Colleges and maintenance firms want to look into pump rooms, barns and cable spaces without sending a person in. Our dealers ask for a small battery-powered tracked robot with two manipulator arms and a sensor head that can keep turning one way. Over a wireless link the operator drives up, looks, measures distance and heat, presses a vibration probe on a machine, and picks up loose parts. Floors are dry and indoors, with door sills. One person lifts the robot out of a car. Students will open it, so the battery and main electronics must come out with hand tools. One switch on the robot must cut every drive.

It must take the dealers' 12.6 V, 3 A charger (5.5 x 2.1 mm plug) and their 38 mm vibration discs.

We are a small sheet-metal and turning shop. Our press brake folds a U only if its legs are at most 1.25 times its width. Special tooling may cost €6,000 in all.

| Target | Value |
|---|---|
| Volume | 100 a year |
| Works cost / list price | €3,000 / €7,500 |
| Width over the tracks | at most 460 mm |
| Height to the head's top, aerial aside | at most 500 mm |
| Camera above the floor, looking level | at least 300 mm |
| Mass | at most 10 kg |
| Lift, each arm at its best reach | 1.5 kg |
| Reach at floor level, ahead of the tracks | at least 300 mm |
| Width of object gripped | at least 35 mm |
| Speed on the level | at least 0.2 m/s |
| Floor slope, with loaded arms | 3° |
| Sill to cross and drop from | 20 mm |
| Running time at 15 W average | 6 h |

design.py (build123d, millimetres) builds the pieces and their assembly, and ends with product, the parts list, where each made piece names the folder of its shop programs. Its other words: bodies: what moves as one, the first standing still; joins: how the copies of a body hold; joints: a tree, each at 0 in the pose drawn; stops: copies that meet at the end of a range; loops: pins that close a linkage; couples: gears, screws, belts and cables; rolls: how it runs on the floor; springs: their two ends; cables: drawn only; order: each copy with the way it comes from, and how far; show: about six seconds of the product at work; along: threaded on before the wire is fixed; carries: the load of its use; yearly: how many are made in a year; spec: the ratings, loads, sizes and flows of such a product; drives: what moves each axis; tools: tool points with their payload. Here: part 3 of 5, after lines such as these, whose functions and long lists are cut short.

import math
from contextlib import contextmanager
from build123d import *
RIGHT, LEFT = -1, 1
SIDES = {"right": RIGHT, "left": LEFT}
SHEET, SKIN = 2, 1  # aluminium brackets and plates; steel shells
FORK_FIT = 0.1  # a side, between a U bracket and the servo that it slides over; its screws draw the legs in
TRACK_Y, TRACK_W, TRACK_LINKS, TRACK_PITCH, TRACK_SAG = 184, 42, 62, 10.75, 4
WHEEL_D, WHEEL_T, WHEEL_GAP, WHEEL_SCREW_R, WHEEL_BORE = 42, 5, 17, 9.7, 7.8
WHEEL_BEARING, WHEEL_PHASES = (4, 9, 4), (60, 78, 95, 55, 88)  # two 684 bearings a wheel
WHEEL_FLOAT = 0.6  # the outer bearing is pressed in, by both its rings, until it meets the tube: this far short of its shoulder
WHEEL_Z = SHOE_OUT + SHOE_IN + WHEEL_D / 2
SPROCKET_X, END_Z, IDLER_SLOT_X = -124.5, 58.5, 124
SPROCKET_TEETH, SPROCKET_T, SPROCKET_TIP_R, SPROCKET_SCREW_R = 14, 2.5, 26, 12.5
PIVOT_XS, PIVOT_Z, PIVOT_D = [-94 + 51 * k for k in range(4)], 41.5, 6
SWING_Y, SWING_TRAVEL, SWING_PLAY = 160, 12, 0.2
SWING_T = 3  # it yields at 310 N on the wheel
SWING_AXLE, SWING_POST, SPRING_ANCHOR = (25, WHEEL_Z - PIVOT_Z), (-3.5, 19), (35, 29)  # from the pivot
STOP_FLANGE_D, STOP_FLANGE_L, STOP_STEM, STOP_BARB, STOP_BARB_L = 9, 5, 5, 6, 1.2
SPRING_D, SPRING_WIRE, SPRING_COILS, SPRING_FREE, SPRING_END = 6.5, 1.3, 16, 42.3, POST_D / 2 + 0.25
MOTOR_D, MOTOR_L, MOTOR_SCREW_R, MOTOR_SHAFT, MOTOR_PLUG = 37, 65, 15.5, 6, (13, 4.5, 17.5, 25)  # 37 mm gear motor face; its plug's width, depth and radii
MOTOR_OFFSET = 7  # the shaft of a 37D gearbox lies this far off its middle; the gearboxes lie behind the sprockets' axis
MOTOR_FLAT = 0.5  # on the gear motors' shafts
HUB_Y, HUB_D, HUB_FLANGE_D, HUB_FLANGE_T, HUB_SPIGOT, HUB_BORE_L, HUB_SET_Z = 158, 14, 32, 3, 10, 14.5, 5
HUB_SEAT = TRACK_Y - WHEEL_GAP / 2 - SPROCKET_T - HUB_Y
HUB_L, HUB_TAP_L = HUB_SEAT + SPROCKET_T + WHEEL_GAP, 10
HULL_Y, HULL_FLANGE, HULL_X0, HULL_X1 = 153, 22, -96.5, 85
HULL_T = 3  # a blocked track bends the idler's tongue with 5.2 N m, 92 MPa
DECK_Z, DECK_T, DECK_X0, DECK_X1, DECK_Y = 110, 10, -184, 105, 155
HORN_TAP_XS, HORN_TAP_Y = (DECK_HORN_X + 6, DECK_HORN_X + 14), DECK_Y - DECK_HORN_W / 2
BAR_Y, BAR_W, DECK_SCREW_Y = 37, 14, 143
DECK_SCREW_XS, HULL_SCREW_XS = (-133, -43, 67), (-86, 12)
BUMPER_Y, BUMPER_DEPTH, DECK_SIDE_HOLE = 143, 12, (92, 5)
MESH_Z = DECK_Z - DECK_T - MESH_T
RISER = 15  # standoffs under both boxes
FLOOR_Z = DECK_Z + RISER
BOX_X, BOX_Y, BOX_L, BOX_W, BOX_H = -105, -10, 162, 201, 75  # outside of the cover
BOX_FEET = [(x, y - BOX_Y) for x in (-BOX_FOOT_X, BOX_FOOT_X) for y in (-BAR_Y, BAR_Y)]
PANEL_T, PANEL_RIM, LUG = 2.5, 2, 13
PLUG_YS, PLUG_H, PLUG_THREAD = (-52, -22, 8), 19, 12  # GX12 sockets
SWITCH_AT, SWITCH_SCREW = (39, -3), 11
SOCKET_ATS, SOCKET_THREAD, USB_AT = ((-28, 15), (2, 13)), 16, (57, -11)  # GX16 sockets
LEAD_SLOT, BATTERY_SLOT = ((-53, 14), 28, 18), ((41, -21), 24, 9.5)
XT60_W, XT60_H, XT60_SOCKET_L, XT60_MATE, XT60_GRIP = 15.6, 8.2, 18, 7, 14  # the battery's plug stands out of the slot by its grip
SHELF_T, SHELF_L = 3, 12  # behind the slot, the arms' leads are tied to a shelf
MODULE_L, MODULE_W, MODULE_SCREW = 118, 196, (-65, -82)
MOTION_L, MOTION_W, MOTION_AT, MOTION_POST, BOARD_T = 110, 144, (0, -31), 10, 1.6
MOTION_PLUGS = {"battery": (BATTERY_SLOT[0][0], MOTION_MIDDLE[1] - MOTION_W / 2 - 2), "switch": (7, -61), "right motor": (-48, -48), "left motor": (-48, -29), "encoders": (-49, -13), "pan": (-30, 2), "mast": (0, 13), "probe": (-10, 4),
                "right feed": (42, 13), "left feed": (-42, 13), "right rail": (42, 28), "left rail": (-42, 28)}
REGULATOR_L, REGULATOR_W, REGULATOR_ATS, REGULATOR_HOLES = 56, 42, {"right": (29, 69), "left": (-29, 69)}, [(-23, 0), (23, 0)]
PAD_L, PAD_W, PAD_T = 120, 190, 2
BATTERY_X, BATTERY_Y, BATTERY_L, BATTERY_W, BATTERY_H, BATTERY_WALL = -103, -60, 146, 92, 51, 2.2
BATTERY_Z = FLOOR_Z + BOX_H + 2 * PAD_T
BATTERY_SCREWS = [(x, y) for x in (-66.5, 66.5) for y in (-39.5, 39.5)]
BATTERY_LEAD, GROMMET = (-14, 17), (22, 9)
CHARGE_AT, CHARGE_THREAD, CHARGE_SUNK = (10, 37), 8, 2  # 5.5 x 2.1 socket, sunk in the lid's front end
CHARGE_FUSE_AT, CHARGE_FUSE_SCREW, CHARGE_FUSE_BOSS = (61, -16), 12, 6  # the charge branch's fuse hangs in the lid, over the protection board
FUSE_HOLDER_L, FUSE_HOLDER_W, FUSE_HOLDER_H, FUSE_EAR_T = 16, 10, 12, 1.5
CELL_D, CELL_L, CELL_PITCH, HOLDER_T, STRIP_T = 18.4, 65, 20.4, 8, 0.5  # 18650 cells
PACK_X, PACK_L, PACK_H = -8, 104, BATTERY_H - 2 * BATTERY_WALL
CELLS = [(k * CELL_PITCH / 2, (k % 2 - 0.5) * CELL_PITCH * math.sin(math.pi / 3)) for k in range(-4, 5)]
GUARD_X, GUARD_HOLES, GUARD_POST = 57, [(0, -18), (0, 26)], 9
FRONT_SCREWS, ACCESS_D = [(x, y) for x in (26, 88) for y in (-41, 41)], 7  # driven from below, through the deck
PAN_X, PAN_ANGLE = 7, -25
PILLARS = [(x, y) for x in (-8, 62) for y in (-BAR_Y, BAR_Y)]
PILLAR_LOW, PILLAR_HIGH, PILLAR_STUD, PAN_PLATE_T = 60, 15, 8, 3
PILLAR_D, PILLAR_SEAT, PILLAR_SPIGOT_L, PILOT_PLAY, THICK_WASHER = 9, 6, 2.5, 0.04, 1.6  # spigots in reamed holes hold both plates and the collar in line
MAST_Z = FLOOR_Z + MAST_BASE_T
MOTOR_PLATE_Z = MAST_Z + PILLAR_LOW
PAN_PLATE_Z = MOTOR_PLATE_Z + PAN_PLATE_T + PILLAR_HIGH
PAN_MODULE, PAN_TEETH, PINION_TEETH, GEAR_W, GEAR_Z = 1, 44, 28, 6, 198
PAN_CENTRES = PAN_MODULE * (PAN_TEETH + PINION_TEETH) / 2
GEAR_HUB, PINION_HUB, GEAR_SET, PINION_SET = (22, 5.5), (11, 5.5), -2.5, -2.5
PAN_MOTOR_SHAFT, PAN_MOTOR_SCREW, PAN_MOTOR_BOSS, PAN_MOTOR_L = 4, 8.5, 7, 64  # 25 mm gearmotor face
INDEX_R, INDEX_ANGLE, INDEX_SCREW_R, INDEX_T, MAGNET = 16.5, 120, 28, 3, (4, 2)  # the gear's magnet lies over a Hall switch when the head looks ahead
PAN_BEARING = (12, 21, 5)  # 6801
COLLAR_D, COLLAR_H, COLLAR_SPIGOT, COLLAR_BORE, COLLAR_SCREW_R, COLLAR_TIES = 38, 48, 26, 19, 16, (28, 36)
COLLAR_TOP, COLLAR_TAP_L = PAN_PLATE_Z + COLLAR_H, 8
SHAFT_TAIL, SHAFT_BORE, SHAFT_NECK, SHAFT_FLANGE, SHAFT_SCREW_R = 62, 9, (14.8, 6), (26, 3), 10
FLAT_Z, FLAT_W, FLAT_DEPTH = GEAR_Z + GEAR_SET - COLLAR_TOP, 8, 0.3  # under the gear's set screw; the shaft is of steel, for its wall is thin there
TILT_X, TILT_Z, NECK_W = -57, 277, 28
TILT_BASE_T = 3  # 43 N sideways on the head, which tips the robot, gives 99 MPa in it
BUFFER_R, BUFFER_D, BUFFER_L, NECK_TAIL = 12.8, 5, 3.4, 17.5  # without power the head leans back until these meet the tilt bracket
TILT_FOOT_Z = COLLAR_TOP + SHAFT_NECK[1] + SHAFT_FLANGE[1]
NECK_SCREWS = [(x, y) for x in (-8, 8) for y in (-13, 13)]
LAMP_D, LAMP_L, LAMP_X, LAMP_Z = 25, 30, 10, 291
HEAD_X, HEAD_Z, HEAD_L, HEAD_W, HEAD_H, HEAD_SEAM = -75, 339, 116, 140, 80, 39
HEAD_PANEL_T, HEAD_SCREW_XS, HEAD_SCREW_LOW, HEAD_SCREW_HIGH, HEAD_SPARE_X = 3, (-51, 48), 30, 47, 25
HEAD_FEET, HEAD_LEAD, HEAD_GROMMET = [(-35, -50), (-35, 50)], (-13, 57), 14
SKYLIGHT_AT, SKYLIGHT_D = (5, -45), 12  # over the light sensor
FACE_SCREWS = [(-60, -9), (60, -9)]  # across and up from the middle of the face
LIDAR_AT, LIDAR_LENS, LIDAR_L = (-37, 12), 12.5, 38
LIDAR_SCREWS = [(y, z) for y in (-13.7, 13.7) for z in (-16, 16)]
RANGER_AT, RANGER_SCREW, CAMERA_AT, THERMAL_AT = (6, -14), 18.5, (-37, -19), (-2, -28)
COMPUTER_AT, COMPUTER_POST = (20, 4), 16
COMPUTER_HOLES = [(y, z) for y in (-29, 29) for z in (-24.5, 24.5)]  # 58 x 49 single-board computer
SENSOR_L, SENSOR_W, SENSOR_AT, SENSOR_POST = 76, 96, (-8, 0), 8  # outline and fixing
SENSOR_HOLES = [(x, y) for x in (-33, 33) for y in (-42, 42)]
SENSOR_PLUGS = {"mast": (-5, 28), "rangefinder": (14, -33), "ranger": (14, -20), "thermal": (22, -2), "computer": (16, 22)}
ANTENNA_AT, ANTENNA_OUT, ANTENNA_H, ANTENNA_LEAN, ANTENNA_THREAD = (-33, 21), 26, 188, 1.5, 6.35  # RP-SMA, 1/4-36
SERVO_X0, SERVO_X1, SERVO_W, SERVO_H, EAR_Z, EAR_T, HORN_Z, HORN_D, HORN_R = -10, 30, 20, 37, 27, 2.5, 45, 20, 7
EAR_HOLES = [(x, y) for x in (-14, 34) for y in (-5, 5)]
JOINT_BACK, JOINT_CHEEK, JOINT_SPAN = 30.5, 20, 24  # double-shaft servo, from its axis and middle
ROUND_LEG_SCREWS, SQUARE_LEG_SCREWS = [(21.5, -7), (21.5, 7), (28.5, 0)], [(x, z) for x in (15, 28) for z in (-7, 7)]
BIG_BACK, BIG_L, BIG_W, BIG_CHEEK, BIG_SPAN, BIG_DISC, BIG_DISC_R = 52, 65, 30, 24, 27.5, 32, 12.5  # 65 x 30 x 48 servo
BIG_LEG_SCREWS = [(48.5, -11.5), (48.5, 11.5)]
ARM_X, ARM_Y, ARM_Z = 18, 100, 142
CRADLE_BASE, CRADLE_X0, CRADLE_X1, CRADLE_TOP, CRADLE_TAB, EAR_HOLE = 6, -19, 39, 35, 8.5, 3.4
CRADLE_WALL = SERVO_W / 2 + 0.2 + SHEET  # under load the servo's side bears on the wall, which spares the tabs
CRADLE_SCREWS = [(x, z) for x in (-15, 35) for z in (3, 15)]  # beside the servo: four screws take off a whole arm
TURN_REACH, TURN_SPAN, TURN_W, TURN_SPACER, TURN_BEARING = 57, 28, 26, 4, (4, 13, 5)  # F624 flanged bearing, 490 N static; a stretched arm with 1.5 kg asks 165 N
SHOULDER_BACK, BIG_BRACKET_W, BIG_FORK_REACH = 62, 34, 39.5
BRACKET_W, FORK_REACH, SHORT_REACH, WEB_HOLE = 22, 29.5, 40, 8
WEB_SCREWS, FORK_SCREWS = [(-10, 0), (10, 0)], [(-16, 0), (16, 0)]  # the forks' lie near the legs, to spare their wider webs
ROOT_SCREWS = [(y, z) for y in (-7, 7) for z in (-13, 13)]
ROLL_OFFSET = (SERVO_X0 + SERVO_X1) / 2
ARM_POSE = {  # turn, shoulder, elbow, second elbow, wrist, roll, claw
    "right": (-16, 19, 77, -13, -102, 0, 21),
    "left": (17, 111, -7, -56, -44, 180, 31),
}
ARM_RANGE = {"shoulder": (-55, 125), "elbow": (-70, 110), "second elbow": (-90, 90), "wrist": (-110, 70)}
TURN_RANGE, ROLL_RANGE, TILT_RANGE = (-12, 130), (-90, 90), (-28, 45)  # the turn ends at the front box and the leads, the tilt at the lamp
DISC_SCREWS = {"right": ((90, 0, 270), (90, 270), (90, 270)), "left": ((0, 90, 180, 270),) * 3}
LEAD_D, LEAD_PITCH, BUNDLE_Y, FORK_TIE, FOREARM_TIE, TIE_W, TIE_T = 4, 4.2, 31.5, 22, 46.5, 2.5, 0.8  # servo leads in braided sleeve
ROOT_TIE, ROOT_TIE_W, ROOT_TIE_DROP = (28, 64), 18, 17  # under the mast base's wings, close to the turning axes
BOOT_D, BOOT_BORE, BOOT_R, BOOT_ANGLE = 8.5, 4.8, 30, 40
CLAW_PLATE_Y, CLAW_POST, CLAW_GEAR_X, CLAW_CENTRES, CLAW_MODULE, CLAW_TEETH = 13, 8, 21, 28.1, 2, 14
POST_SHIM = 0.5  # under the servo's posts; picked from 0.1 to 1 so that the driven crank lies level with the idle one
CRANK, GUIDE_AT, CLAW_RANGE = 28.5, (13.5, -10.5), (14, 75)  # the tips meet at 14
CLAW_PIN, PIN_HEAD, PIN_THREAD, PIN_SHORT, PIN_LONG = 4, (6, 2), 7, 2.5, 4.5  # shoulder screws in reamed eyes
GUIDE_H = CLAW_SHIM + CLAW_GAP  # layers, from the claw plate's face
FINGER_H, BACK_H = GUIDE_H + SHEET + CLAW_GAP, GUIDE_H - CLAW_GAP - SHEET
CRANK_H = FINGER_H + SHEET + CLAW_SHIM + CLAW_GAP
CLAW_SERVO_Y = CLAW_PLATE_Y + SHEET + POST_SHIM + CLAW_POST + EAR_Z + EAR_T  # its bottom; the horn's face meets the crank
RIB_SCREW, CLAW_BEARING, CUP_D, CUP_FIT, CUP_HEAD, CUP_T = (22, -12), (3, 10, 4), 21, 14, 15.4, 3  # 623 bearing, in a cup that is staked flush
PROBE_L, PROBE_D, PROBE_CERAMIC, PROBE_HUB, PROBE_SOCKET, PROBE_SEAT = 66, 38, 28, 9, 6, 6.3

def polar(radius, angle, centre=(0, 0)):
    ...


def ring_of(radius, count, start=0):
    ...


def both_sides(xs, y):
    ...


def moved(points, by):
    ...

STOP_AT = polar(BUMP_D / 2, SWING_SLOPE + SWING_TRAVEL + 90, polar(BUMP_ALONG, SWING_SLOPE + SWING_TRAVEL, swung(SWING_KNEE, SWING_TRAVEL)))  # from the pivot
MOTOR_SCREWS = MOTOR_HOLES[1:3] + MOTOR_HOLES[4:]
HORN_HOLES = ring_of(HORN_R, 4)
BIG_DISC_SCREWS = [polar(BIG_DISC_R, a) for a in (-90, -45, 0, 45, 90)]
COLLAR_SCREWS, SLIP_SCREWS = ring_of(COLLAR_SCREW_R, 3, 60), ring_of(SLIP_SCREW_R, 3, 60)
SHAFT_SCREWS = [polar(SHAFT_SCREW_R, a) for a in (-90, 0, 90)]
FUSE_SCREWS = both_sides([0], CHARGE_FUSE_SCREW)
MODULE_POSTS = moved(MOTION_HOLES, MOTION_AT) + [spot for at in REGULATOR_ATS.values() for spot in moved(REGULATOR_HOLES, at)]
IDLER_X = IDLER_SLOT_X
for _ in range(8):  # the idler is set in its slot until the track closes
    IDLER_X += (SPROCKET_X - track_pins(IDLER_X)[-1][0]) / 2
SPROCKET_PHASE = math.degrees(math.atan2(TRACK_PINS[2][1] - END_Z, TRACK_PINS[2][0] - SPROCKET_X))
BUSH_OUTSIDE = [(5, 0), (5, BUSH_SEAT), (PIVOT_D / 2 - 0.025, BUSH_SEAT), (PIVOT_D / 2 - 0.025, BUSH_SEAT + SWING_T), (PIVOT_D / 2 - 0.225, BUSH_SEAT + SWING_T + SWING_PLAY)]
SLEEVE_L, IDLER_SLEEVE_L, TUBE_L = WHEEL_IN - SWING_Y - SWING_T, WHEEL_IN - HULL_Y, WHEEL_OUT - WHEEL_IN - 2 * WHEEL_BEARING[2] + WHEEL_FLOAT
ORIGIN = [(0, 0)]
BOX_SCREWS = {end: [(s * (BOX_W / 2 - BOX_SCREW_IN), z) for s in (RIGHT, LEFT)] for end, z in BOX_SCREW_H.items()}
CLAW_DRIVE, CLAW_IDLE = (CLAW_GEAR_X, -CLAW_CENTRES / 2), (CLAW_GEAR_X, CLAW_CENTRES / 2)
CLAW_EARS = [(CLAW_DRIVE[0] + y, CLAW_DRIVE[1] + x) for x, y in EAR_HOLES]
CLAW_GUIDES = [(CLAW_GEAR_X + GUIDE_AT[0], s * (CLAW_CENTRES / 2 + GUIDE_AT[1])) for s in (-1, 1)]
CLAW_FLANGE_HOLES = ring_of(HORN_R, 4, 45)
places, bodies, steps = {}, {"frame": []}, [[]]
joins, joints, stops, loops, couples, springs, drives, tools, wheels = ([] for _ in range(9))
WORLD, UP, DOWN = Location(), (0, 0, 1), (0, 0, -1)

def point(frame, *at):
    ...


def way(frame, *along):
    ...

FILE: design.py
def facing(origin, z, x):
    return Plane(origin, x_dir=x, z_dir=z).location


def on_x(frame, s, x, spots=ORIGIN):
    """Places in the plane x whose z points along s * x; on_y and on_z likewise."""
    return [frame * Pos(x, y, z) * Rot(0, 90 * s, 0) for y, z in spots]


def on_y(frame, s, y, spots=ORIGIN):
    return [frame * Pos(x, y, z) * Rot(-90 * s, 0, 0) for x, z in spots]


def on_z(frame, s, z, spots=ORIGIN):
    return [frame * Pos(x, y, z) * Rot(90 - 90 * s, 0, 0) for x, y in spots]


def place(piece, body, at):
    places.setdefault(piece, []).append(at)
    name = f"{piece}-{len(places[piece])}"
    bodies.setdefault(body, []).append(name)
    return name


def put(names, comes_from, travel=60):
    steps[-1].append({"put": names, "from": list(comes_from), "travel": travel} if steps[-1] else {"put": names})
    return names


def fit(piece, body, at, comes_from=UP, travel=60, join=None):
    """Fits one copy or a list of them in one step; comes_from is in the first copy's own axes."""
    spots = at if isinstance(at, list) else [at]
    names = put([place(piece, body, spot) for spot in spots], way(spots[0], *comes_from), travel)
    joins.extend([name, *join] for name in names if join)
    return names[0]


def fit_unit(fixed, moving, comes_from, travel=60):
    """A bought unit's two parts, each as (piece, body, place)."""
    return put([place(*fixed), place(*moving)], way(fixed[2], *comes_from), travel)


def fit_bearing(name, shaft_body, seat_body, at, seat, comes_from=UP, travel=60):
    inner, outer = fit_unit((f"{name} inner ring", shaft_body, at), (f"{name} outer ring", seat_body, at), comes_from, travel)
    joins.append([outer, seat, "press"])


def tie(piece, body, at, round_this):
    steps[-1].append({"put": [place(piece, body, at)], "in_place": "tied"})
    joins.append([steps[-1][-1]["put"][0], round_this, "tie"])


@contextmanager
def group(name, comes_from, travel=120):
    steps.append([])
    yield
    inside = steps.pop()
    steps[-1].append({"group": name, "steps": inside})
    steps[-1].append({"put": [f"@{name}"], "from": list(comes_from), "travel": travel} if len(steps[-1]) > 1 else {"put": [f"@{name}"]})


def hinge(name, on, frame, axis, limits=None, now=0, moves=None, **more):
    joints.append({"name": name, "type": "hinge", "on": on, "moves": moves or name, "at": point(frame, 0, 0, 0), "axis": way(frame, *axis), **more})
    if limits:
        joints[-1]["range"] = [limits[0] - now, limits[1] - now]


def drive(joint, by, rating):
    drives.append({"joint": joint, "by": by, "rated": rating[0], "peak": rating[1], "speed": rating[2], "brake": False})


# Rated and peak N m at the joint, degrees a second. Peak is the stall torque, the gear motors' at 11.1 V; rated is a third of it.
# Load chart, which the controller keeps to by the joints' angles, each servo's current and the hull's tilt. Reach is taken ahead of the turning axes.
#   It stands on 153 mm of road wheels. With the springs' pitch and a slope of 3 degrees it carries 1.5 kg in one claw to 370 mm, and in both claws to 200 mm, up to 300 mm high;
#   as drawn, 0.95 kg in each; stretched to 498 mm, 1.1 kg on one arm or 0.45 kg on both. Only one arm at a time turns back past 90 degrees, stretched with 0.3 kg at most.
#   Within its rated torques an arm holds 1.5 kg for good with the hand hanging at 200 mm, 0.7 kg as drawn and 0.4 kg stretched; more is set down within seconds.
TRACK_RATING, PAN_RATING = (0.7, 2.2, 610), (0.45, 1.4, 110)
BIG_RATING, ELBOW_RATING, JOINT_RATING, SERVO_RATING, TILT_RATING = (2.6, 7.8, 300), (1.95, 5.9, 400), (1.45, 4.4, 350), (1.45, 4.4, 350), (0.8, 2.4, 350)


def fit_wheel(name, carrier, side, x, z, phase, sleeve):
    """Two discs on three spacers, with their bearings, on an axle screw."""
    middle = on_y(WORLD, side, side * TRACK_Y, [(x, z)])[0] * Rot(0, 0, phase)
    half, spots, discs = WHEEL_GAP / 2, ring_of(WHEEL_SCREW_R, 3), []
    fit(sleeve, carrier, middle * Pos(0, 0, (HULL_Y if carrier == "frame" else SWING_Y + SWING_T) - TRACK_Y))
    with group(name, (0, side, 0)):
        fit("Wheel spacer", name, on_z(middle, 1, -half, spots))
        fit("Bearing tube", carrier, middle * Pos(0, 0, (WHEEL_FLOAT - TUBE_L) / 2))
        for s in (-1, 1):
            discs.append(fit("Wheel disc", name, on_z(middle, s, s * half)))
            fit("Cap screw M3x10", name, on_z(middle, s, s * (half + WHEEL_T), spots))
            fit_bearing("Wheel bearing", carrier, name, on_z(middle, s, (WHEEL_FLOAT + s * TUBE_L) / 2)[0], discs[-1])
    fit("Cap screw M4x55" if carrier == "frame" else "Cap screw M4x45", carrier, middle * Pos(0, 0, half + WHEEL_T + WHEEL_FLOAT), travel=80)
    hinge(name, carrier, Pos(x, side * TRACK_Y, z), (0, 1, 0))
    return discs

def fit_running_gear(hand, side):
    """The swing arms go on from the front to the rear, each wheel over the arm before it."""
    track, sprocket, outward, road = f"Track-{1 + (side == LEFT)}", f"{hand} track", (0, side, 0), []
    plate = fit(f"Side plate {hand}", "frame", WORLD)
    face = on_y(WORLD, side, side * (HULL_Y - HULL_T), [(SPROCKET_X - MOTOR_OFFSET, END_Z)])[0] * Rot(0, 0, 90 + 90 * side)
    hub = on_y(WORLD, side, side * HUB_Y, [(SPROCKET_X, END_Z)])[0] * Rot(0, 0, -side * (SPROCKET_PHASE - 4 * 360 / SPROCKET_TEETH))
    motor = fit_unit(("Track motor left" if side == LEFT else "Track motor", "frame", face), ("Track motor shaft", sprocket, hub * Pos(0, 0, HULL_Y - HULL_T - HUB_Y)), DOWN)
    fit("Pan screw M3x6", "frame", on_z(face, 1, HULL_T, MOTOR_SCREWS))
    fit("Motor plug", "frame", face, (0, 1, 0), join=(motor[0], "press"))  # the plug has a friction latch
    hinge(sprocket, "frame", Pos(SPROCKET_X, side * TRACK_Y, END_Z), (0, 1, 0))
    drive(sprocket, motor, TRACK_RATING)
    for k in (4, 3, 2, 1):
        x, swing, wheel = PIVOT_XS[k - 1], f"{hand} swing {k}", f"{hand} wheel {k}"
        pivot = Pos(x, 0, PIVOT_Z)
        fit("Anchor post", "frame", on_y(pivot, side, side * HULL_Y, [SPRING_ANCHOR]), join=(plate, "stake"))
        stop = on_y(pivot, side, side * HULL_Y, [STOP_AT])[0]
        stem = fit("Stop post", "frame", stop, join=(plate, "stake"))
        rubber = fit("Bump rubber", "frame", stop * Pos(0, 0, STOP_FLANGE_L), join=(stem, "snap"))
        fit("Cap screw M4x20", "frame", on_y(pivot, -side, side * (HULL_Y - HULL_T)))
        fit("Pivot bush", "frame", on_y(pivot, side, side * HULL_Y))
        hinge(swing, "frame", pivot * Pos(0, side * (SWING_Y + SWING_T / 2), 0), (0, -1, 0), (0, SWING_TRAVEL))
        with group(swing, outward):
            arm = fit(f"Swing arm {hand}", swing, on_y(pivot, -1, side * (SWING_Y + SWING_T / 2) + SWING_T / 2))
            post = fit("Spring post", swing, on_y(pivot, -side, side * SWING_Y, [SWING_POST]), join=(arm, "stake"))
            disc = fit_wheel(wheel, swing, side, x + SWING_AXLE[0], WHEEL_Z, WHEEL_PHASES[k - 1], "Wheel sleeve")[1]
            fit("Lock nut M4", swing, on_y(pivot, -side, side * SWING_Y, [SWING_AXLE]))
        fit("Washer M4", "frame", on_y(pivot, side, side * (HULL_Y + BUSH_OUTSIDE[-1][1])))
        fit("Lock nut M4", "frame", on_y(pivot, side, side * (HULL_Y + BUSH_OUTSIDE[-1][1] + 0.8)))
        a, b = (Vector(x + dx, side * (HULL_Y + SWING_Y) / 2, PIVOT_Z + dz) for dx, dz in (SWING_POST, SPRING_ANCHOR))
        along = (b - a).normalized()
        spring = put([place("Spring", "frame", facing(a + along * SPRING_END, along, (0, 1, 0)))], UP)[0]
        springs.append({"copy": spring, "from": [swing, list(a + along * SPRING_END)], "to": ["frame", list(b - along * SPRING_END)]})
        stops.extend([{"joint": swing, "at": 0, "between": [post, plate]}, {"joint": swing, "at": SWING_TRAVEL, "between": [arm, rubber]}])
        road.append([wheel, disc])
    with group(f"{hand} sprocket", outward):
        spots = ring_of(SPROCKET_SCREW_R, 3)
        fit("Sprocket hub", sprocket, hub)
        inner = fit("Inner sprocket disc", sprocket, hub * Pos(0, 0, HUB_SEAT))
        fit("Wheel spacer", sprocket, on_z(hub, 1, HUB_SEAT + SPROCKET_T, spots))
        fit("Cap screw M3x10", sprocket, on_z(hub, -1, HUB_SEAT - HUB_FLANGE_T, spots))
        outer = fit("Outer sprocket disc", sprocket, hub * Pos(0, 0, HUB_L))
        fit("Cap screw M3x10", sprocket, on_z(hub, 1, HUB_L + SPROCKET_T, spots))
        fit("Cap screw M4x10", sprocket, hub * Pos(0, 0, HUB_L + SPROCKET_T))
    fit("Set screw M4x4", sprocket, on_x(hub, -1, -MOTOR_SHAFT / 2 - 3.5, [(0, HUB_SET_Z)]), travel=10)
    idler = fit_wheel(f"{hand} idler", "frame", side, IDLER_X, END_Z, WHEEL_PHASES[4], "Idler sleeve")[0]
    fit("Washer M4", "frame", on_y(WORLD, -side, side * (HULL_Y - HULL_T), [(IDLER_X, END_Z)]))
    fit("Lock nut M4", "frame", on_y(WORLD, -side, side * (HULL_Y - HULL_T - 0.8), [(IDLER_X, END_Z)]))
    couples.extend({"follows": wheel, "drive": sprocket, "between": [disc, outer], "belt": track} for wheel, disc in road)
    couples.append({"follows": f"{hand} idler", "drive": sprocket, "between": [idler, inner], "belt": track})
    wheels.append(road[-1])
    steps[-1].append({"put": [place("Track", "frame", on_y(WORLD, -1, side * TRACK_Y)[0])], "in_place": "wound"})


def fit_hull():
    fit("Deck frame", "frame", Pos(0, 0, DECK_Z - DECK_T))
    fit("Deck mesh", "frame", Pos(0, 0, MESH_Z), DOWN)
    fit("Cap screw M5x10", "frame", on_x(WORLD, 1, DECK_X1, [(s * BUMPER_Y, DECK_Z - DECK_T / 2) for s in (RIGHT, LEFT)]))
    for hand, side in SIDES.items():
        with group(f"{hand} running gear", (0, side, 0)):
            fit_running_gear(hand, side)
    fit("Lock nut M3", "frame", on_z(WORLD, -1, MESH_Z, both_sides(DECK_SCREW_XS[:1], DECK_SCREW_Y)), (-1, 0, 0), 90)
    fit("Lock nut M3", "frame", on_z(WORLD, -1, MESH_Z - HULL_T, both_sides(DECK_SCREW_XS[1:], DECK_SCREW_Y)))
    fit("Button screw M3x20", "frame", on_z(WORLD, 1, DECK_Z, both_sides(DECK_SCREW_XS, DECK_SCREW_Y)))
    fit("Cap screw M3x10", "frame", on_z(WORLD, -1, MESH_Z - HULL_T, both_sides(HULL_SCREW_XS, DECK_SCREW_Y)), travel=12)
    fit("Black screw M3x5", "frame", on_z(WORLD, -1, DECK_Z - DECK_T, [(HORN_TAP_XS[0], HORN_TAP_Y)]))


BOX = Pos(BOX_X, BOX_Y, FLOOR_Z)
SWITCH_PANEL, SOCKET_PANEL = (BOX * facing((0, s * BOX_W / 2, BOX_H / 2), (0, s, 0), (-s, 0, 0)) for s in (RIGHT, LEFT))
MOTION = BOX * Pos(*MOTION_AT, SKIN + MOTION_POST)
BATTERY_INLET = MOTION * facing((*MOTION_PLUGS["battery"], BOARD_T + XT60_H / 2), (0, -1, 0), (1, 0, 0))


def fit_control_box():
    box, right, left = BOX, SWITCH_PANEL, SOCKET_PANEL
    fit("Box riser", "frame", on_z(box, 1, -RISER, BOX_FEET))
    with group("box tray", UP):
        tray = fit("Box tray", "frame", box)
        fit("Clinch nut M3", "frame", on_z(box, -1, 0, [MODULE_SCREW]), join=(tray, "press"))
        back = [box * facing((SKIN - BOX_L / 2, y, PLUG_H), (-1, 0, 0), (0, -1, 0)) for y in PLUG_YS]
        for at, piece in zip(back, ("Angle plug 2 pins", "Angle plug 3 pins", "Angle plug")):  # no plug fits another's socket
            plug = fit(piece, "frame", at)
            fit("Panel nut M12", "frame", on_z(at, -1, -SKIN), travel=20)
            fit("Lead boot", "frame", at * facing((0, -18, 19), (0, -1, 0), DOWN), (0, 0, 1), join=(plug, "glue"))
    fit("Pan screw M4x8", "frame", on_z(box, 1, SKIN, BOX_FEET))
    with group("socket panel", (0, 1, 0)):
        panel = fit("Socket panel", "frame", left)
        for spot, piece, boot in zip(SOCKET_ATS, ("Round plug", "Round plug 7 pins"), ("Lead boot", "Black boot")):
            plug = fit(piece, "frame", on_z(left, 1, PANEL_T, [spot]))
            fit("Panel nut M16", "frame", on_z(left, -1, 0, [spot]))
            fit(boot, "frame", left * Pos(*spot, PANEL_T + 26) * Rot(0, 0, -90), join=(plug, "glue"))
        socket = fit("Data socket", "frame", on_z(left, 1, PANEL_T, [USB_AT]), join=(panel, "snap"))
        fit("Lead boot", "frame", left * Pos(*USB_AT, PANEL_T + 1.2) * Rot(0, 0, -135), join=(socket, "glue"))
    with group("control module", (0, -1, 0), 220):
        floor = box * Pos(0, 0, SKIN)
        plate = fit("Module plate", "frame", floor)
        fit("Clinch standoff M3x10", "frame", on_z(floor, 1, 0, MODULE_POSTS), DOWN, join=(plate, "press"))
        with group("motion board", UP):
            board = fit("Motion board", "frame", MOTION)
            inlet = fit("Battery socket", "frame", BATTERY_INLET, (0, 1, 0), join=(board, "solder"))
        fit("Servo regulator", "frame", on_z(floor, 1, MOTION_POST, REGULATOR_ATS.values()))
        fit("Pan screw M3x6", "frame", on_z(floor, 1, MOTION_POST + BOARD_T, MODULE_POSTS))
    fit("Pan screw M3x6", "frame", on_z(floor, 1, SHEET, [MODULE_SCREW]))
    tie("Lead tie", "frame", left * Pos(*LEAD_SLOT[0], -SHELF_L / 2), panel)
    with group("switch panel", (0, -1, 0)):
        switch = right * Pos(*SWITCH_AT, PANEL_T)
        fit("Switch panel", "frame", right)
        fit_unit(("Main switch", "frame", switch), ("Main switch slider", "frame", switch * Pos(0, -0.6, 0)), UP)
        fit("Tapping screw 2.2x6.5", "frame", on_z(switch, 1, 0.8, both_sides([0], SWITCH_SCREW)))
    fit("Battery plug", "frame", BATTERY_INLET, join=(inlet, "press"))
    cover = fit("Box cover", "frame", box)
    for s in (-1, 1):
        fit("Tapping screw 2.9x9.5", "frame", on_x(box, s, s * BOX_L / 2, BOX_SCREWS[s]))
    fit("Loop tape", "frame", box * Pos(0, 0, BOX_H), join=(cover, "glue"))


BATTERY = Pos(BATTERY_X, BATTERY_Y, BATTERY_Z)
CHARGE_FUSE = on_z(BATTERY, -1, BATTERY_H - BATTERY_WALL - CHARGE_FUSE_BOSS, [CHARGE_FUSE_AT])[0]


def fit_battery():
    floor = BATTERY
    pack = floor * Pos(PACK_X, 0, BATTERY_H / 2)
    base = fit("Battery base", "frame", floor)
    fit("Grommet", "frame", floor * facing((BATTERY_L / 2, *BATTERY_LEAD), (1, 0, 0), (0, 1, 0)))
    with group("cell pack", UP):
        holders = [fit("Cell holder", "frame", on_y(pack, s, s * (CELL_L - HOLDER_T) / 2)[0] * Rot(0, 0, 90 + 90 * s)) for s in (-1, 1)]
        cells = []
        for k, spot in enumerate(CELLS):
            s = -1 if 3 <= k < 6 else 1
            cells.append(fit("Cell", "frame", on_y(pack, s, -s * CELL_L / 2, [spot]), travel=80))
            joins.extend([cells[-1], holder, "glue"] for holder in holders)
        for piece, s, end, count in (("Pole strip", -1, 1, 3), ("Link strip", -1, -1, 6), ("Link strip", 1, 1, 6), ("Pole strip", 1, -1, 3)):
            strip = fit(piece, "frame", pack * facing((0, s * (CELL_L + STRIP_T) / 2, 0), (0, -end, 0), (end, 0, 0)), (0, 0, -s * end))
            joins.extend([strip, cell, "weld"] for cell in cells[::end][:count])
    guard = floor * Pos(GUARD_X, 0, BATTERY_WALL + GUARD_POST)
    fit("Protection board", "frame", guard)
    fit("Tapping screw 2.9x9.5", "frame", on_z(guard, 1, BOARD_T, GUARD_HOLES))
    with group("battery lid", UP):
        fit("Battery lid", "frame", on_z(floor, -1, BATTERY_H))
        fit("Charge socket", "frame", on_x(floor, 1, BATTERY_L / 2 - CHARGE_SUNK, [CHARGE_AT]))
        fit("Panel nut M8", "frame", on_x(floor, -1, BATTERY_L / 2 - CHARGE_SUNK - BATTERY_WALL, [CHARGE_AT]), travel=20)
        holder = fit("Fuse holder", "frame", CHARGE_FUSE)
        fit("Tapping screw 2.9x6.5", "frame", on_z(CHARGE_FUSE, 1, FUSE_EAR_T, FUSE_SCREWS))
        fit("Charge fuse", "frame", CHARGE_FUSE * Pos(0, 0, FUSE_HOLDER_H), join=(holder, "press"))
    fit("Tapping screw 2.9x9.5", "frame", on_z(floor, -1, BATTERY_H / 2 - 3, BATTERY_SCREWS))
    # 100 cm2 of hook and loop hold about 300 N; a 5 g knock pulls the pack with 31 N
    fit("Hook tape", "frame", Pos(BOX_X, BATTERY_Y, BATTERY_Z - PAD_T), DOWN, join=(base, "glue"))


def fit_cradled_servo(name, body, moves, servo, cradle, output):
    """Slides a standard servo into its cradle and bolts its ears."""
    unit = put([place(name, body, servo), place(f"{name} horn", moves, output)], way(cradle, 0, -1, 0))
    put([place("Lock nut M3", body, at) for at in on_z(servo, -1, EAR_Z - SHEET, EAR_HOLES)], way(cradle, 0, -1, 0))
    fit("Pan screw M3x10", body, on_z(servo, 1, EAR_Z + EAR_T, EAR_HOLES))
    return unit


def bolt_webs(body, frame, reach, spots):
    """Screws through two webs that lie back to back at x = reach."""
    fit("Pan screw M3x10", body, on_x(frame, -1, reach - SHEET, spots), travel=12)
    fit("Lock nut M3", body, on_x(frame, 1, reach + SHEET, spots), travel=8)


def arm_frames(hand):
    turn, shoulder, elbow, second, wrist, roll, _ = ARM_POSE[hand]
    frames = [Pos(ARM_X, SIDES[hand] * ARM_Y, ARM_Z) * Rot(0, 0, turn)]
    for length, angle in ((TURN_REACH + SHOULDER_BACK, shoulder), (BIG_FORK_REACH + FORK_REACH, elbow), (2 * SHORT_REACH, second), (2 * FORK_REACH, wrist)):
        frames.append(frames[-1] * Pos(length, 0, 0) * Rot(0, -angle, 0))
    return frames + [frames[-1] * Pos(SHORT_REACH + CRADLE_BASE + HORN_Z, -ROLL_OFFSET, 0) * Rot(roll, 0, 0)]


def fit_arm_root(hand, side):
    """The turning servo hangs horn down in its cradle. The bracket's upper leg rests on a bearing's flange, which takes the arm's weight off the servo."""
    body, turn = f"{hand} turn", arm_frames(hand)[0]
    servo = on_z(WORLD, -1, ARM_Z - TURN_SPAN + HORN_Z, [(ARM_X, side * ARM_Y)])[0]
    cradle = servo if side == LEFT else servo * Pos(2 * ROLL_OFFSET, 0, 0) * Rot(0, 0, 180)
    bearing = on_z(servo, -1, -CRADLE_BASE - TURN_SPACER)[0]
    with group(f"{hand} arm root", (0, 0.6 * side, 0.8)):
        fit("Root cradle", "frame", cradle)
        unit = fit_cradled_servo("Turn servo", "frame", body, servo, cradle, on_z(turn, -1, HORN_Z - TURN_SPAN)[0])
        with group(f"{hand} turn brackets", way(turn, 1, 0, 0)):
            bracket = fit("Turn bracket", body, turn * Rot(90, 0, 0))
            fit_bearing("Turn bearing", "frame", body, bearing, bracket, DOWN, 30)
            fit("Shoulder bracket", body, turn * Pos(TURN_REACH + SHOULDER_BACK, 0, 0) * Rot(0, 0, 180), (-1, 0, 0))
            bolt_webs(body, turn, TURN_REACH, ROOT_SCREWS)
        fit("Pan screw M3x5", body, on_z(turn, -1, -TURN_SPAN - SHEET, HORN_HOLES))
        fit("Pan screw M3x6", body, on_z(turn, -1, -TURN_SPAN))
        fit("Spacer 7x4", "frame", bearing * Pos(0, 0, -TURN_SPACER), (-1, 0, 0))
        fit("Nut M4", "frame", servo * Pos(0, 0, SHEET - CRADLE_BASE), (0, -side, 0))
        fit("Cap screw M4x14", "frame", bearing * Pos(0, 0, TURN_BEARING[2]))
    fit("Pan screw M3x6", "frame", on_y(cradle, -1, CRADLE_WALL - SHEET, CRADLE_SCREWS))
    limits = sorted(side * a for a in TURN_RANGE)
    hinge(body, "frame", turn, UP, limits, ARM_POSE[hand][0])
    drive(body, unit, SERVO_RATING)


def fit_twin_servo(piece, body, moves, case, output):
    """Slides a double-shaft servo into its short bracket and screws its cheeks."""
    unit = fit_unit((piece, body, case), (f"{piece} output", moves, output), (-1, 0, 0))
    fit("Pan screw M2x6", body, on_y(case, -1, -JOINT_CHEEK - FORK_FIT - SHEET, ROUND_LEG_SCREWS))
    fit("Pan screw M2x6", body, on_y(case, 1, JOINT_CHEEK + FORK_FIT + SHEET, SQUARE_LEG_SCREWS))
    return unit


def screw_discs(body, frame, span, spots, ring="Pilot ring"):
    """The rings go in first: they centre the fork and hold it up while it is screwed."""
    for s in (-1, 1):
        fit(ring, body, on_y(frame, s, s * span))
        fit("Pan screw M3x8", body, on_y(frame, s, s * (span + SHEET)))
    for s in (-1, 1):
        fit("Pan screw M2.5x5", body, on_y(frame, s, s * (span + FORK_FIT + SHEET), spots))


def fit_arm(hand):
    turn, upper, fore, link, wrist, palm = arm_frames(hand)
    pose = dict(zip(("turn", *ARM_RANGE, "roll", "claw"), ARM_POSE[hand]))
    names = {joint: f"{hand} {joint}" for joint in pose}
    patterns = [[polar(HORN_R, a) for a in angles] for angles in DISC_SCREWS[hand]]
    upper_end, fore_end, link_end = upper * Pos(BIG_FORK_REACH + FORK_REACH, 0, 0) * Rot(0, 180, 0), fore * Pos(2 * SHORT_REACH, 0, 0) * Rot(0, 0, 180), link * Pos(2 * FORK_REACH, 0, 0) * Rot(0, 180, 0)
    case = turn * Pos(TURN_REACH + SHOULDER_BACK, 0, 0) * Rot(0, 0, 180)
    units = {"shoulder": fit_unit(("Shoulder servo", names["turn"], case), ("Shoulder servo output", names["shoulder"], upper), (-1, 0, 0), 80)}
    for s in (-1, 1):
        fit("Pan screw M2.5x6", names["turn"], on_y(case, s, s * (BIG_CHEEK + FORK_FIT + SHEET), BIG_LEG_SCREWS), travel=10)
    with group(f"{hand} upper arm", way(upper, 1, 0, 0)):
        fit("Shoulder fork", names["shoulder"], upper)
        lower = fit("Fork", names["shoulder"], upper_end, (-1, 0, 0))
        bolt_webs(names["shoulder"], upper, BIG_FORK_REACH, FORK_SCREWS)
    screw_discs(names["shoulder"], upper, BIG_SPAN, BIG_DISC_SCREWS, "Shoulder pilot ring")
    with group(f"{hand} forearm", way(upper, 1, 0, 0)):
        fit("Short bracket", names["elbow"], fore)
        middle = fit("Short bracket", names["elbow"], fore_end, (-1, 0, 0))
        bolt_webs(names["elbow"], fore, SHORT_REACH, WEB_SCREWS)
        units["elbow"] = fit_twin_servo("Elbow servo", names["elbow"], names["shoulder"], fore, upper_end)
        units["second elbow"] = fit_twin_servo("Joint servo", names["elbow"], names["second elbow"], fore_end, link)
    screw_discs(names["shoulder"], upper_end, JOINT_SPAN, patterns[0])
    with group(f"{hand} wrist link", way(link, 1, 0, 0)):
        higher = fit("Fork", names["second elbow"], link)
        fit("Fork", names["second elbow"], link_end, (-1, 0, 0))
        bolt_webs(names["second elbow"], link, FORK_REACH, FORK_SCREWS)
    screw_discs(names["second elbow"], link, JOINT_SPAN, patterns[1])
    with group(f"{hand} wrist", way(link, 1, 0, 0)):
        servo = wrist * facing((SHORT_REACH + CRADLE_BASE, -ROLL_OFFSET, 0), (1, 0, 0), (0, 1, 0))
        fit("Short bracket", names["wrist"], wrist)
        fit("Servo cradle", names["wrist"], servo)
        bolt_webs(names["wrist"], wrist * Pos(2 * SHORT_REACH, 0, 0) * Rot(0, 0, 180), SHORT_REACH, WEB_SCREWS)
        units["wrist"] = fit_twin_servo("Joint servo", names["wrist"], names["second elbow"], wrist, link_end)
        units["roll"] = fit_cradled_servo("Hand servo", names["wrist"], names["roll"], servo, servo, on_x(palm, 1, -HORN_Z)[0] * Rot(0, 0, 45))
    screw_discs(names["second elbow"], link_end, JOINT_SPAN, patterns[2])
    for on, joint, frame, rating in zip(pose, ARM_RANGE, (upper, fore, link, wrist), (BIG_RATING, ELBOW_RATING, JOINT_RATING, JOINT_RATING)):
        hinge(names[joint], names[on], frame, (0, -1, 0), ARM_RANGE[joint], pose[joint])
        drive(names[joint], units[joint], rating)
    hinge(names["roll"], names["wrist"], palm, (1, 0, 0), ROLL_RANGE)
    drive(names["roll"], units["roll"], SERVO_RATING)
    fit_claw(hand, palm, pose["claw"])
    inward = Rot(90 + 90 * SIDES[hand], 0, 0)
    tie("Fork tie", names["shoulder"], upper_end * Pos(FORK_TIE, 0, 0) * inward, lower)
    tie("Forearm tie", names["elbow"], fore * Pos(FOREARM_TIE, 0, 0) * inward, middle)
    tie("Fork tie", names["second elbow"], link * Pos(FORK_TIE, 0, 0) * inward, higher)
    tie("Root tie", "frame", Pos(ROOT_TIE[0], SIDES[hand] * ROOT_TIE[1], FLOOR_Z), "Mast base-1")


def fit_claw(hand, palm, angle):
    """Two geared cranks and two guide links keep the fingers parallel. The claw closes until its servo draws its rated current:
    each finger then presses with 26 N or more, which holds 1.6 kg at a friction of 0.3."""
    body, claw, idle = f"{hand} roll", f"{hand} claw", f"{hand} idle crank"
    front, back = CLAW_PLATE_Y, CLAW_PLATE_Y + SHEET
    layer = lambda s, h: palm * Pos(CLAW_GEAR_X, front - h - SHEET / 2, s * CLAW_CENTRES / 2) * Rot(90 * s, 0, 0)
    servo = palm * facing((CLAW_DRIVE[0], CLAW_SERVO_Y, CLAW_DRIVE[1]), (0, -1, 0), UP)
    with group(f"{hand} claw plate", way(palm, 1, 0, 0)):
        plate = fit("Claw plate", body, palm)
        fit("Clinch stud M3x18", body, on_y(palm, -1, back, [CLAW_IDLE]), DOWN, join=(plate, "press"))
        for s, jaw, pivot in zip((-1, 1), ("first", "second"), CLAW_GUIDES):
            fit("Claw shim", body, on_y(palm, -1, front, [pivot]))
            fit("Guide link", f"{hand} {jaw} guide", layer(s, GUIDE_H) * Pos(*GUIDE_AT) * Rot(0, 0, angle), (0, 0, s))
            fit("Shoulder screw 4x2.5", body, on_y(palm, -1, front - PIN_SHORT, [pivot]))
            fit("Lock nut M3", body, on_y(palm, 1, back, [pivot]))
        fit("Post shim", body, on_y(palm, 1, back, CLAW_EARS))
        fit("Claw post", body, on_y(palm, 1, back + POST_SHIM, CLAW_EARS))
        fit("Button screw M3x6", body, on_y(palm, -1, front, CLAW_EARS))
    fit("Pan screw M3x5", body, on_x(palm, 1, SHEET, CLAW_FLANGE_HOLES))
    fit("Pan screw M3x6", body, on_x(palm, 1, 0))
    unit = fit_unit(("Hand servo", body, servo), ("Hand servo horn", claw, servo * Rot(0, 0, -angle)), DOWN)
    fit("Washer M3", body, on_z(servo, -1, EAR_Z, EAR_HOLES))
    fit("Cap screw M3x6", body, on_z(servo, -1, EAR_Z - 0.5, EAR_HOLES))
    cranks = []
    for s, crank, jaw in ((-1, claw, "first"), (1, idle, "second")):
        guide, finger = f"{hand} {jaw} guide", f"{hand} {jaw} finger"
        pin = polar(CRANK, angle)
        spot = lambda *at: [(CLAW_GEAR_X + sum(p[0] for p in at), s * (CLAW_CENTRES / 2 + sum(p[1] for p in at)))]
        outward, arm = (0, 0, s), layer(s, CRANK_H) * Rot(0, 0, angle)
        with group(finger, way(palm, 1, 0, 0)):
            fit("Finger", finger, layer(s, FINGER_H) * Pos(*pin))
            fit("Finger rib", finger, layer(s, FINGER_H + SHEET) * Pos(*pin), outward)
            fit("Cap screw M3x14", finger, on_y(palm, -1, front - FINGER_H - 2 * SHEET, spot(pin, RIB_SCREW)))
            fit("Jaw spacer", finger, on_y(palm, 1, front - FINGER_H, spot(pin, RIB_SCREW)))
            fit("Finger back", finger, layer(s, BACK_H) * Pos(*pin), (0, 0, -s))
            fit("Lock nut M3", finger, on_y(palm, 1, front - BACK_H, spot(pin, RIB_SCREW)))
        fit("Shoulder screw 4x4.5", finger, on_y(palm, -1, front - BACK_H - SHEET - PIN_LONG, spot(pin, GUIDE_AT)))
        fit("Claw shim", finger, on_y(palm, -1, front - FINGER_H - SHEET, spot(pin)))
        if s < 0:
            cranks.append(fit("Driven crank", crank, arm, outward))
            fit("Black screw M3x5", crank, on_z(arm, -1, -SHEET / 2, HORN_HOLES))
            fit("Black screw M3x5", crank, on_z(arm, -1, SHEET / 2))
        else:
            fit("Spacer 5x6", body, on_y(palm, -1, front, [CLAW_IDLE]))
            with group(idle, way(palm, 0, -1, 0)):
                cranks.append(fit("Idle crank", crank, arm))
                cup = fit("Bearing cup", crank, arm * Pos(0, 0, SHEET / 2), join=(cranks[-1], "stake"))
                fit_bearing("Claw bearing", body, crank, arm * Pos(0, 0, SHEET / 2 + CUP_T - CLAW_BEARING[2]), cup)
            fit("Lock nut M3", body, arm * Pos(0, 0, SHEET / 2 + CUP_T))
        fit("Shoulder screw 4x2.5", finger, on_y(palm, -1, front - FINGER_H - SHEET - PIN_SHORT, spot(pin)))
        fit("Lock nut M3", finger, on_y(palm, 1, front - FINGER_H, spot(pin)) + on_y(palm, 1, front - BACK_H, spot(pin, GUIDE_AT)))
        hinge(crank, body, layer(s, CRANK_H), UP, *((CLAW_RANGE, angle) if s < 0 else ()))
        hinge(guide, body, layer(s, GUIDE_H) * Pos(*GUIDE_AT), UP)
        hinge(finger, crank, layer(s, CRANK_H) * Pos(*pin), UP)
        loops.append({"between": [finger, guide], "at": point(layer(s, GUIDE_H) * Pos(*pin), *GUIDE_AT), "axis": way(palm, 0, 1, 0)})
    couples.append({"follows": idle, "drive": claw, "ratio": 1, "between": cranks[::-1]})
    drive(claw, unit, SERVO_RATING)
    tools.append({"on": plate, "at": point(palm, 80, front - FINGER_H, 0), "payload_kg": 1.5})
    if hand == "left":
        foot = palm * facing((CLAW_DRIVE[0], CLAW_SERVO_Y, CLAW_DRIVE[1] + ROLL_OFFSET), (1, 0, 0), DOWN)
        tip = foot * Pos(0, 3.5, PROBE_L - PROBE_SOCKET)
        fit("Probe stem", body, foot, (0, 1, 0), join=(unit[0], "glue"))
        hub = fit("Probe hub", body, tip)
        fit("Tapping screw 2.2x9.5", body, on_y(tip, 1, PROBE_SEAT, [(0, PROBE_SOCKET / 2)]))
        fit("Probe disc", body, tip * Pos(0, 0, PROBE_HUB), join=(hub, "glue"))


PAN = Pos(PAN_X, 0, 0) * Rot(0, 0, PAN_ANGLE)
TILT, HEAD = PAN * Pos(TILT_X, 0, TILT_Z), PAN * Pos(HEAD_X, 0, HEAD_Z)
FACE = HEAD * facing((HEAD_L / 2 - HEAD_PANEL_T, 0, HEAD_H / 2), (1, 0, 0), (0, 1, 0))

def fit_mast():
    axis, motor_axis = Pos(PAN_X, 0, 0), Pos(PAN_X + PAN_CENTRES, 0, 0)
    pinion = motor_axis * Pos(0, 0, GEAR_Z) * Rot(0, 0, (180 - PAN_ANGLE * PAN_TEETH) / PINION_TEETH)
    fit("Mast base", "frame", Pos(0, 0, FLOOR_Z))
    fit("Long pillar", "frame", on_z(WORLD, 1, MAST_Z, PILLARS))
    fit("Mast riser", "frame", on_z(WORLD, 1, DECK_Z, PILLARS), DOWN)
    with group("pan motor plate", UP):
        fit("Motor plate", "frame", Pos(0, 0, MOTOR_PLATE_Z))
        motor = fit_unit(("Pan motor", "frame", motor_axis * Pos(0, 0, MOTOR_PLATE_Z)), ("Pan motor shaft", "pan pinion", pinion * Pos(0, 0, MOTOR_PLATE_Z - GEAR_Z) * Rot(0, 0, 180)), DOWN)
        fit("Pan screw M3x6", "frame", on_z(motor_axis, 1, MOTOR_PLATE_Z + PAN_PLATE_T, both_sides([0], PAN_MOTOR_SCREW)))
        rotor = fit_unit(("Slip ring", "frame", axis * Pos(0, 0, MOTOR_PLATE_Z)), ("Slip ring rotor", "pan", PAN * Pos(0, 0, MOTOR_PLATE_Z)), DOWN)[1]
        fit("Pan screw M3x6", "frame", on_z(axis, -1, MOTOR_PLATE_Z - 2.5, SLIP_SCREWS))
        sleeve = fit("Rotor sleeve", "pan", PAN * Pos(0, 0, COLLAR_TOP - SHAFT_TAIL), join=(rotor, "press"))
        index = axis * Pos(0, 0, MOTOR_PLATE_Z + PAN_PLATE_T) * Rot(0, 0, INDEX_ANGLE)
        fit("Index switch", "frame", index)
        fit("Pan screw M3x6", "frame", index * Pos(INDEX_SCREW_R, 0, INDEX_T))
        small = fit("Pan pinion", "pan pinion", pinion)
        fit("Set screw M3x4", "pan pinion", on_x(pinion, 1, PAN_MOTOR_SHAFT / 2 - MOTOR_FLAT + 4, [(0, PINION_SET)]), travel=10)
    fit("Short pillar", "frame", on_z(WORLD, 1, MOTOR_PLATE_Z + PAN_PLATE_T, PILLARS))
    with group("pan bearing", UP):
        fit("Pan plate", "frame", Pos(0, 0, PAN_PLATE_Z))
        collar = fit("Collar", "frame", axis * Pos(0, 0, PAN_PLATE_Z))
        fit("Pan screw M2.5x8", "frame", on_z(axis, -1, PAN_PLATE_Z, COLLAR_SCREWS))
        fit_bearing("Pan bearing", "pan", "frame", axis * Pos(0, 0, PAN_PLATE_Z), collar, DOWN)
        fit("Pan spacer", "pan", axis * Pos(0, 0, PAN_PLATE_Z + PAN_BEARING[2]))
        fit_bearing("Pan bearing", "pan", "frame", axis * Pos(0, 0, COLLAR_TOP - PAN_BEARING[2]), collar)
        shaft = fit("Pan shaft", "pan", PAN * Pos(0, 0, COLLAR_TOP), travel=90)
        joins.append([sleeve, shaft, "press"])
        large = fit("Pan gear", "pan", PAN * Pos(0, 0, GEAR_Z), DOWN)
        fit("Index magnet", "pan", PAN * Pos(*polar(INDEX_R, INDEX_ANGLE), GEAR_Z), DOWN, join=(large, "glue"))
        fit("Set screw M3x5", "pan", on_x(PAN, 1, PAN_BEARING[0] / 2 - FLAT_DEPTH + 5, [(0, GEAR_Z + GEAR_SET)]), travel=10)
    fit("Thick washer M4", "frame", on_z(WORLD, 1, PAN_PLATE_Z + PAN_PLATE_T, PILLARS))
    fit("Cap screw M4x30", "frame", on_z(WORLD, 1, PAN_PLATE_Z + PAN_PLATE_T + THICK_WASHER, PILLARS))
    with group("front box", UP, 160):
        box = fit("Front box", "frame", Pos(0, 0, MAST_Z))
        for at in on_z(WORLD, 1, MAST_Z, FRONT_SCREWS):
            joins.append([box, fit("Moulded insert M3", "frame", at, DOWN), "overmould"])
    fit("Pan screw M3x10", "frame", on_z(WORLD, -1, FLOOR_Z, FRONT_SCREWS))
    for z in COLLAR_TIES:
        tie("Collar tie", "frame", PAN * Pos(0, 0, PAN_PLATE_Z + z - 2), collar)
    hinge("pan", "frame", axis * Pos(0, 0, COLLAR_TOP), UP)
    hinge("pan pinion", "frame", motor_axis * Pos(0, 0, MOTOR_PLATE_Z), UP)
    couples.append({"follows": "pan pinion", "drive": "pan", "ratio": -PAN_TEETH / PINION_TEETH, "between": [small, large]})
    drive("pan", motor, PAN_RATING)


def fit_neck():
    web, neck = TILT_X + SHORT_REACH, TILT * Rot(0, -90, 0)
    spots = moved(WEB_SCREWS, (0, TILT_Z))
    fit("Tilt base", "pan", PAN * Pos(0, 0, TILT_FOOT_Z))
    fit("Pan screw M3x6", "pan", on_z(PAN, 1, TILT_FOOT_Z + TILT_BASE_T, SHAFT_SCREWS))
    with group("lamp", way(PAN, 1, 0, 0)):
        housing = fit("Lamp housing", "pan", PAN)
        fit("Insert M3", "pan", on_x(PAN, -1, web + TILT_BASE_T, spots), join=(housing, "press"))  # all inserts but the front box's moulded ones are knurled and melted in
        lamp = on_x(PAN, 1, LAMP_X, [(0, LAMP_Z)])[0]
        body, lens = fit_unit(("Lamp", "pan", lamp), ("Lamp lens", "pan", lamp * Pos(0, 0, LAMP_L - 4)), UP)
        joins.extend([[body, housing, "glue"], [lens, body, "glue"]])
    bracket = fit("Tilt bracket", "pan", TILT, (-1, 0, 0))
    fit("Pan screw M3x10", "pan", on_x(PAN, -1, web - SHEET, spots))
    unit = fit_twin_servo("Tilt servo", "pan", "tilt", TILT, neck)
    fit("Neck plug", "pan", PAN * Pos(0, 0, TILT_Z - SERVO_W / 2), (-1, 0, 0), join=(unit[0], "glue"))
    with group("neck", way(PAN, -1, 0, 0)):
        cover = fit("Neck cover", "tilt", TILT)
        fit("Insert M3", "tilt", on_z(TILT, 1, HEAD_Z - TILT_Z - SHEET, NECK_SCREWS), join=(cover, "press"))
        for k, at in enumerate((neck, neck * Rot(180, 0, 0))):
            with group(f"neck leg {k + 1}", way(at, 0, -1, 0)):
                leg = fit("Neck leg", "tilt", at)
                stud = fit("Clinch stud M3x5", "tilt", on_y(at, 1, -JOINT_SPAN - SHEET, [(-BUFFER_R, 0)]), DOWN, join=(leg, "press"))
                buffer = fit("Tilt buffer", "tilt", on_y(at, 1, -JOINT_SPAN, [(-BUFFER_R, 0)]), join=(stud, "press"))
            stops.append({"joint": "tilt", "at": TILT_RANGE[1], "between": [buffer, bracket]})
        with group("head tray", UP):
            tray = fit("Head tray", "tilt", HEAD)
            fit("Clinch standoff M3x8", "tilt", on_z(HEAD, 1, 0, moved(SENSOR_HOLES, SENSOR_AT)), DOWN, join=(tray, "press"))
            fit("Head grommet", "tilt", HEAD * Pos(*HEAD_LEAD))
            fit("Head foot", "tilt", on_z(HEAD, 1, 0, HEAD_FEET), DOWN, join=(tray, "glue"))
        fit("Pan screw M3x8", "tilt", on_z(TILT, 1, HEAD_Z - TILT_Z + SKIN, NECK_SCREWS))
    for s in (-1, 1):
        fit("Black screw M2.5x5", "tilt", on_y(neck, s, s * (JOINT_SPAN + SHEET), HORN_HOLES))
        fit("Black screw M3x5", "tilt", on_y(neck, s, s * JOINT_SPAN))
    hinge("tilt", "pan", TILT, (0, -1, 0), TILT_RANGE)
    drive("tilt", unit, TILT_RATING)


def fit_head():
    fit("Sensor board", "tilt", HEAD * Pos(*SENSOR_AT, SENSOR_POST))
    fit("Pan screw M3x6", "tilt", on_z(HEAD, 1, SENSOR_POST + BOARD_T, moved(SENSOR_HOLES, SENSOR_AT)))
    with group("head back", way(HEAD, -1, 0, 0)):
        back = HEAD * facing((-HEAD_L / 2, 0, HEAD_H / 2), (1, 0, 0), (0, 1, 0))
        fit("Head back", "tilt", back)
        fit("Antenna socket", "tilt", on_z(back, -1, 0, [ANTENNA_AT]), DOWN)
        fit("Antenna nut", "tilt", on_z(back, -1, -HEAD_PANEL_T, [ANTENNA_AT]))
        fit("Antenna", "tilt", HEAD * Pos(-HEAD_L / 2 - HEAD_PANEL_T - ANTENNA_OUT, ANTENNA_AT[0], HEAD_H / 2 + ANTENNA_AT[1]), (-1, 0, 0))
    with group("head front", UP):
        outside, frame = FACE * Pos(0, 0, HEAD_PANEL_T), FACE * Rot(0, 180, 0)
        face = fit("Head face", "tilt", FACE)
        lidar = outside * Pos(*LIDAR_AT)
        put([place("Rangefinder", "tilt", lidar)] + [place("Rangefinder lens", "tilt", lidar * Pos(s * LIDAR_LENS, 0, LIDAR_L - 4)) for s in (-1, 1)], way(FACE, *UP))
        fit("Pan screw M3x20", "tilt", on_z(lidar, 1, 13, LIDAR_SCREWS))
        ears = moved([(-RANGER_SCREW, 0), (RANGER_SCREW, 0)], RANGER_AT)
        fit("Infrared ranger", "tilt", outside * Pos(*RANGER_AT))
        fit("Pan screw M3x10", "tilt", on_z(outside, 1, 1.5, ears))
        fit("Lock nut M3", "tilt", on_z(FACE, -1, 0, moved(LIDAR_SCREWS, LIDAR_AT) + ears))
        fit("Camera", "tilt", FACE * Pos(*CAMERA_AT), DOWN, join=(face, "glue"))
        fit("Thermal sensor", "tilt", outside * Pos(*THERMAL_AT), join=(face, "glue"))
        fit("Head frame", "tilt", frame)
        fit("Tapping screw 2.9x9.5", "tilt", on_z(outside, 1, 0, FACE_SCREWS))
        computer = frame * Pos(-COMPUTER_AT[0], COMPUTER_AT[1], COMPUTER_POST)
        fit("Computer", "tilt", computer)
        fit("Tapping screw 2.2x6.5", "tilt", on_z(computer, 1, BOARD_T, COMPUTER_HOLES))
    with group("head cover", UP):
        cover = fit("Head cover", "tilt", HEAD)
        fit("Skylight", "tilt", HEAD * Pos(*SKYLIGHT_AT, HEAD_H - SKIN), DOWN, join=(cover, "glue"))
    for s in (RIGHT, LEFT):
        fit("Tapping screw 2.9x6.5", "tilt", on_y(HEAD, s, s * HEAD_W / 2, [(x, HEAD_SCREW_LOW) for x in HEAD_SCREW_XS]))
        fit("Tapping screw 2.2x6.5", "tilt", on_y(HEAD, s, s * HEAD_W / 2, [(x, HEAD_SCREW_HIGH) for x in HEAD_SCREW_XS]))


fit_hull()
fit_control_box()
with group("mast", UP, 200):
    fit_mast()
fit("Cap screw M4x18", "frame", on_z(WORLD, -1, MESH_Z, PILLARS))
for hand, side in SIDES.items():
    fit_arm_root(hand, side)
for hand in SIDES:
    fit_arm(hand)
with group("battery", UP):
    fit_battery()
fit_neck()
fit_head()


# Wiring. A station is [body, point, direction].

BRAID, WIRE, RED_WIRE, WRAP = "#26262a rubber", "black rubber", "red rubber", "#dcdade plastic"
PLUG_TOP = 8  # where a lead meets its plug, above the board


def on(body, frame, *points):
    """Three more numbers after a point give the direction there."""
    return [[body, Vector(point(frame, *p[:3])), Vector(way(frame, *p[3:])).normalized() if p[3:] else None] for p in points]


def smoothed(stations):
    """Gives each station without a direction that of the circle through it and its neighbours."""
    chords = [b[1] - a[1] for a, b in zip(stations, stations[1:])]
    free = [chords[0], *(a / a.length ** 2 + b / b.length ** 2 for a, b in zip(chords, chords[1:])), chords[-1]]
    return [[body, at, (given or along).normalized()] for (body, at, given), along in zip(stations, free)]


def lead(d, finish, *runs):
    return {"d": d, "finish": finish, "through": [[body, numbers(at), numbers(along)] for body, at, along in smoothed(sum(runs, []))]}


def numbers(vector):
    return [round(v, 3) for v in vector]


def strand(trunk, across, row, column):
    """One lead of a bundle two rows deep and three wide, which follows the trunk without twisting."""
    stations, before = [], trunk[0][2]
    for body, at, along in trunk:
        across = (across - (before + along) * (across.dot(along) / (1 + before.dot(along)))).normalized()
        stations.append([body, at + (across * (row - 0.5) + across.cross(along) * column) * LEAD_PITCH, along])
        before = along
    return stations


def at_board(body, board, spot, toward=-1):
    return on(body, board, (*spot, BOARD_T + PLUG_TOP, 0, 0, toward))


def motion_plug(name, toward=-1):
    return at_board("frame", MOTION, MOTION_PLUGS[name], toward)


def sensor_plug(name):
    return at_board("tilt", HEAD * Pos(*SENSOR_AT, SENSOR_POST), SENSOR_PLUGS[name])


def fixed(*points):
    return on("frame", WORLD, *points)


def through_boot(number, toward=1, piece="Lead boot"):
    x, z = polar(BOOT_R, 180 - BOOT_ANGLE, (BOOT_R, 0))
    dx, dz = polar(toward, 90 - BOOT_ANGLE)
    return on("frame", places[piece][number], (0, 0, 0, 0, 0, toward), (x, 0, z, dx, 0, dz))[::toward]


SLOT_X, SLOT_Y, SLOT_Z = point(SOCKET_PANEL, *LEAD_SLOT[0], 0)
# The bundle swings wide at wrist, second elbow and elbow, so that each lead has 1 mm or more to spare when they straighten: along, out and up in the outer link's axes
BOWS = {"right": [(2, 4, 0), (-7, 1, 3), (10, 1, -6)], "left": [(-3, 0, 0), (-3, 1, -1), (10, 1, 6)]}
ROOT_LOOPS = {  # free from the upper arm to the root tie: 270 mm or more, where the arm turned right back needs 260
    "right": [(152, -100, 103), (137, -86, 90), (141, -56, 84), (130, -34, 95), (114, -31, 114), (90, -48, 117.5)],
    "left": [(143, 100, 128), (154, 84, 95), (152, 54, 81), (161, 36, 90), (122, 30, 119), (117, 53, 120)],
}
TRUNKS = {  # on under the boxes and round the left deck
    "right": [(-4, -61, 117), (-22, -40, 117.5), (-22, 0, 118), (-25, 40, 117), (-50, 66, 116), (-92, 90, 112), (-96, 116, 128), (-70, 123, 146), (-59, 116, 167)],
    "left": [(-2, 74, 115), (-22, 100, 112), (-60, 120, 109), (-73, 134, 126), (-58, 141, 152), (-46, 117, 172)],
}
TURN_LEADS = {
    "right": [(-11, -100, 137), (-26, -96, 117), (-55, -60, 114), (-75, 38, 114), (-68, 80, 107), (-50, 102, 120), (-46, 110, 148), (-51, 104, 166)],
    "left": [(-8, 102, 142), (-32, 108, 137), (-40, 120, 150), (-40, 121, 174)],
}
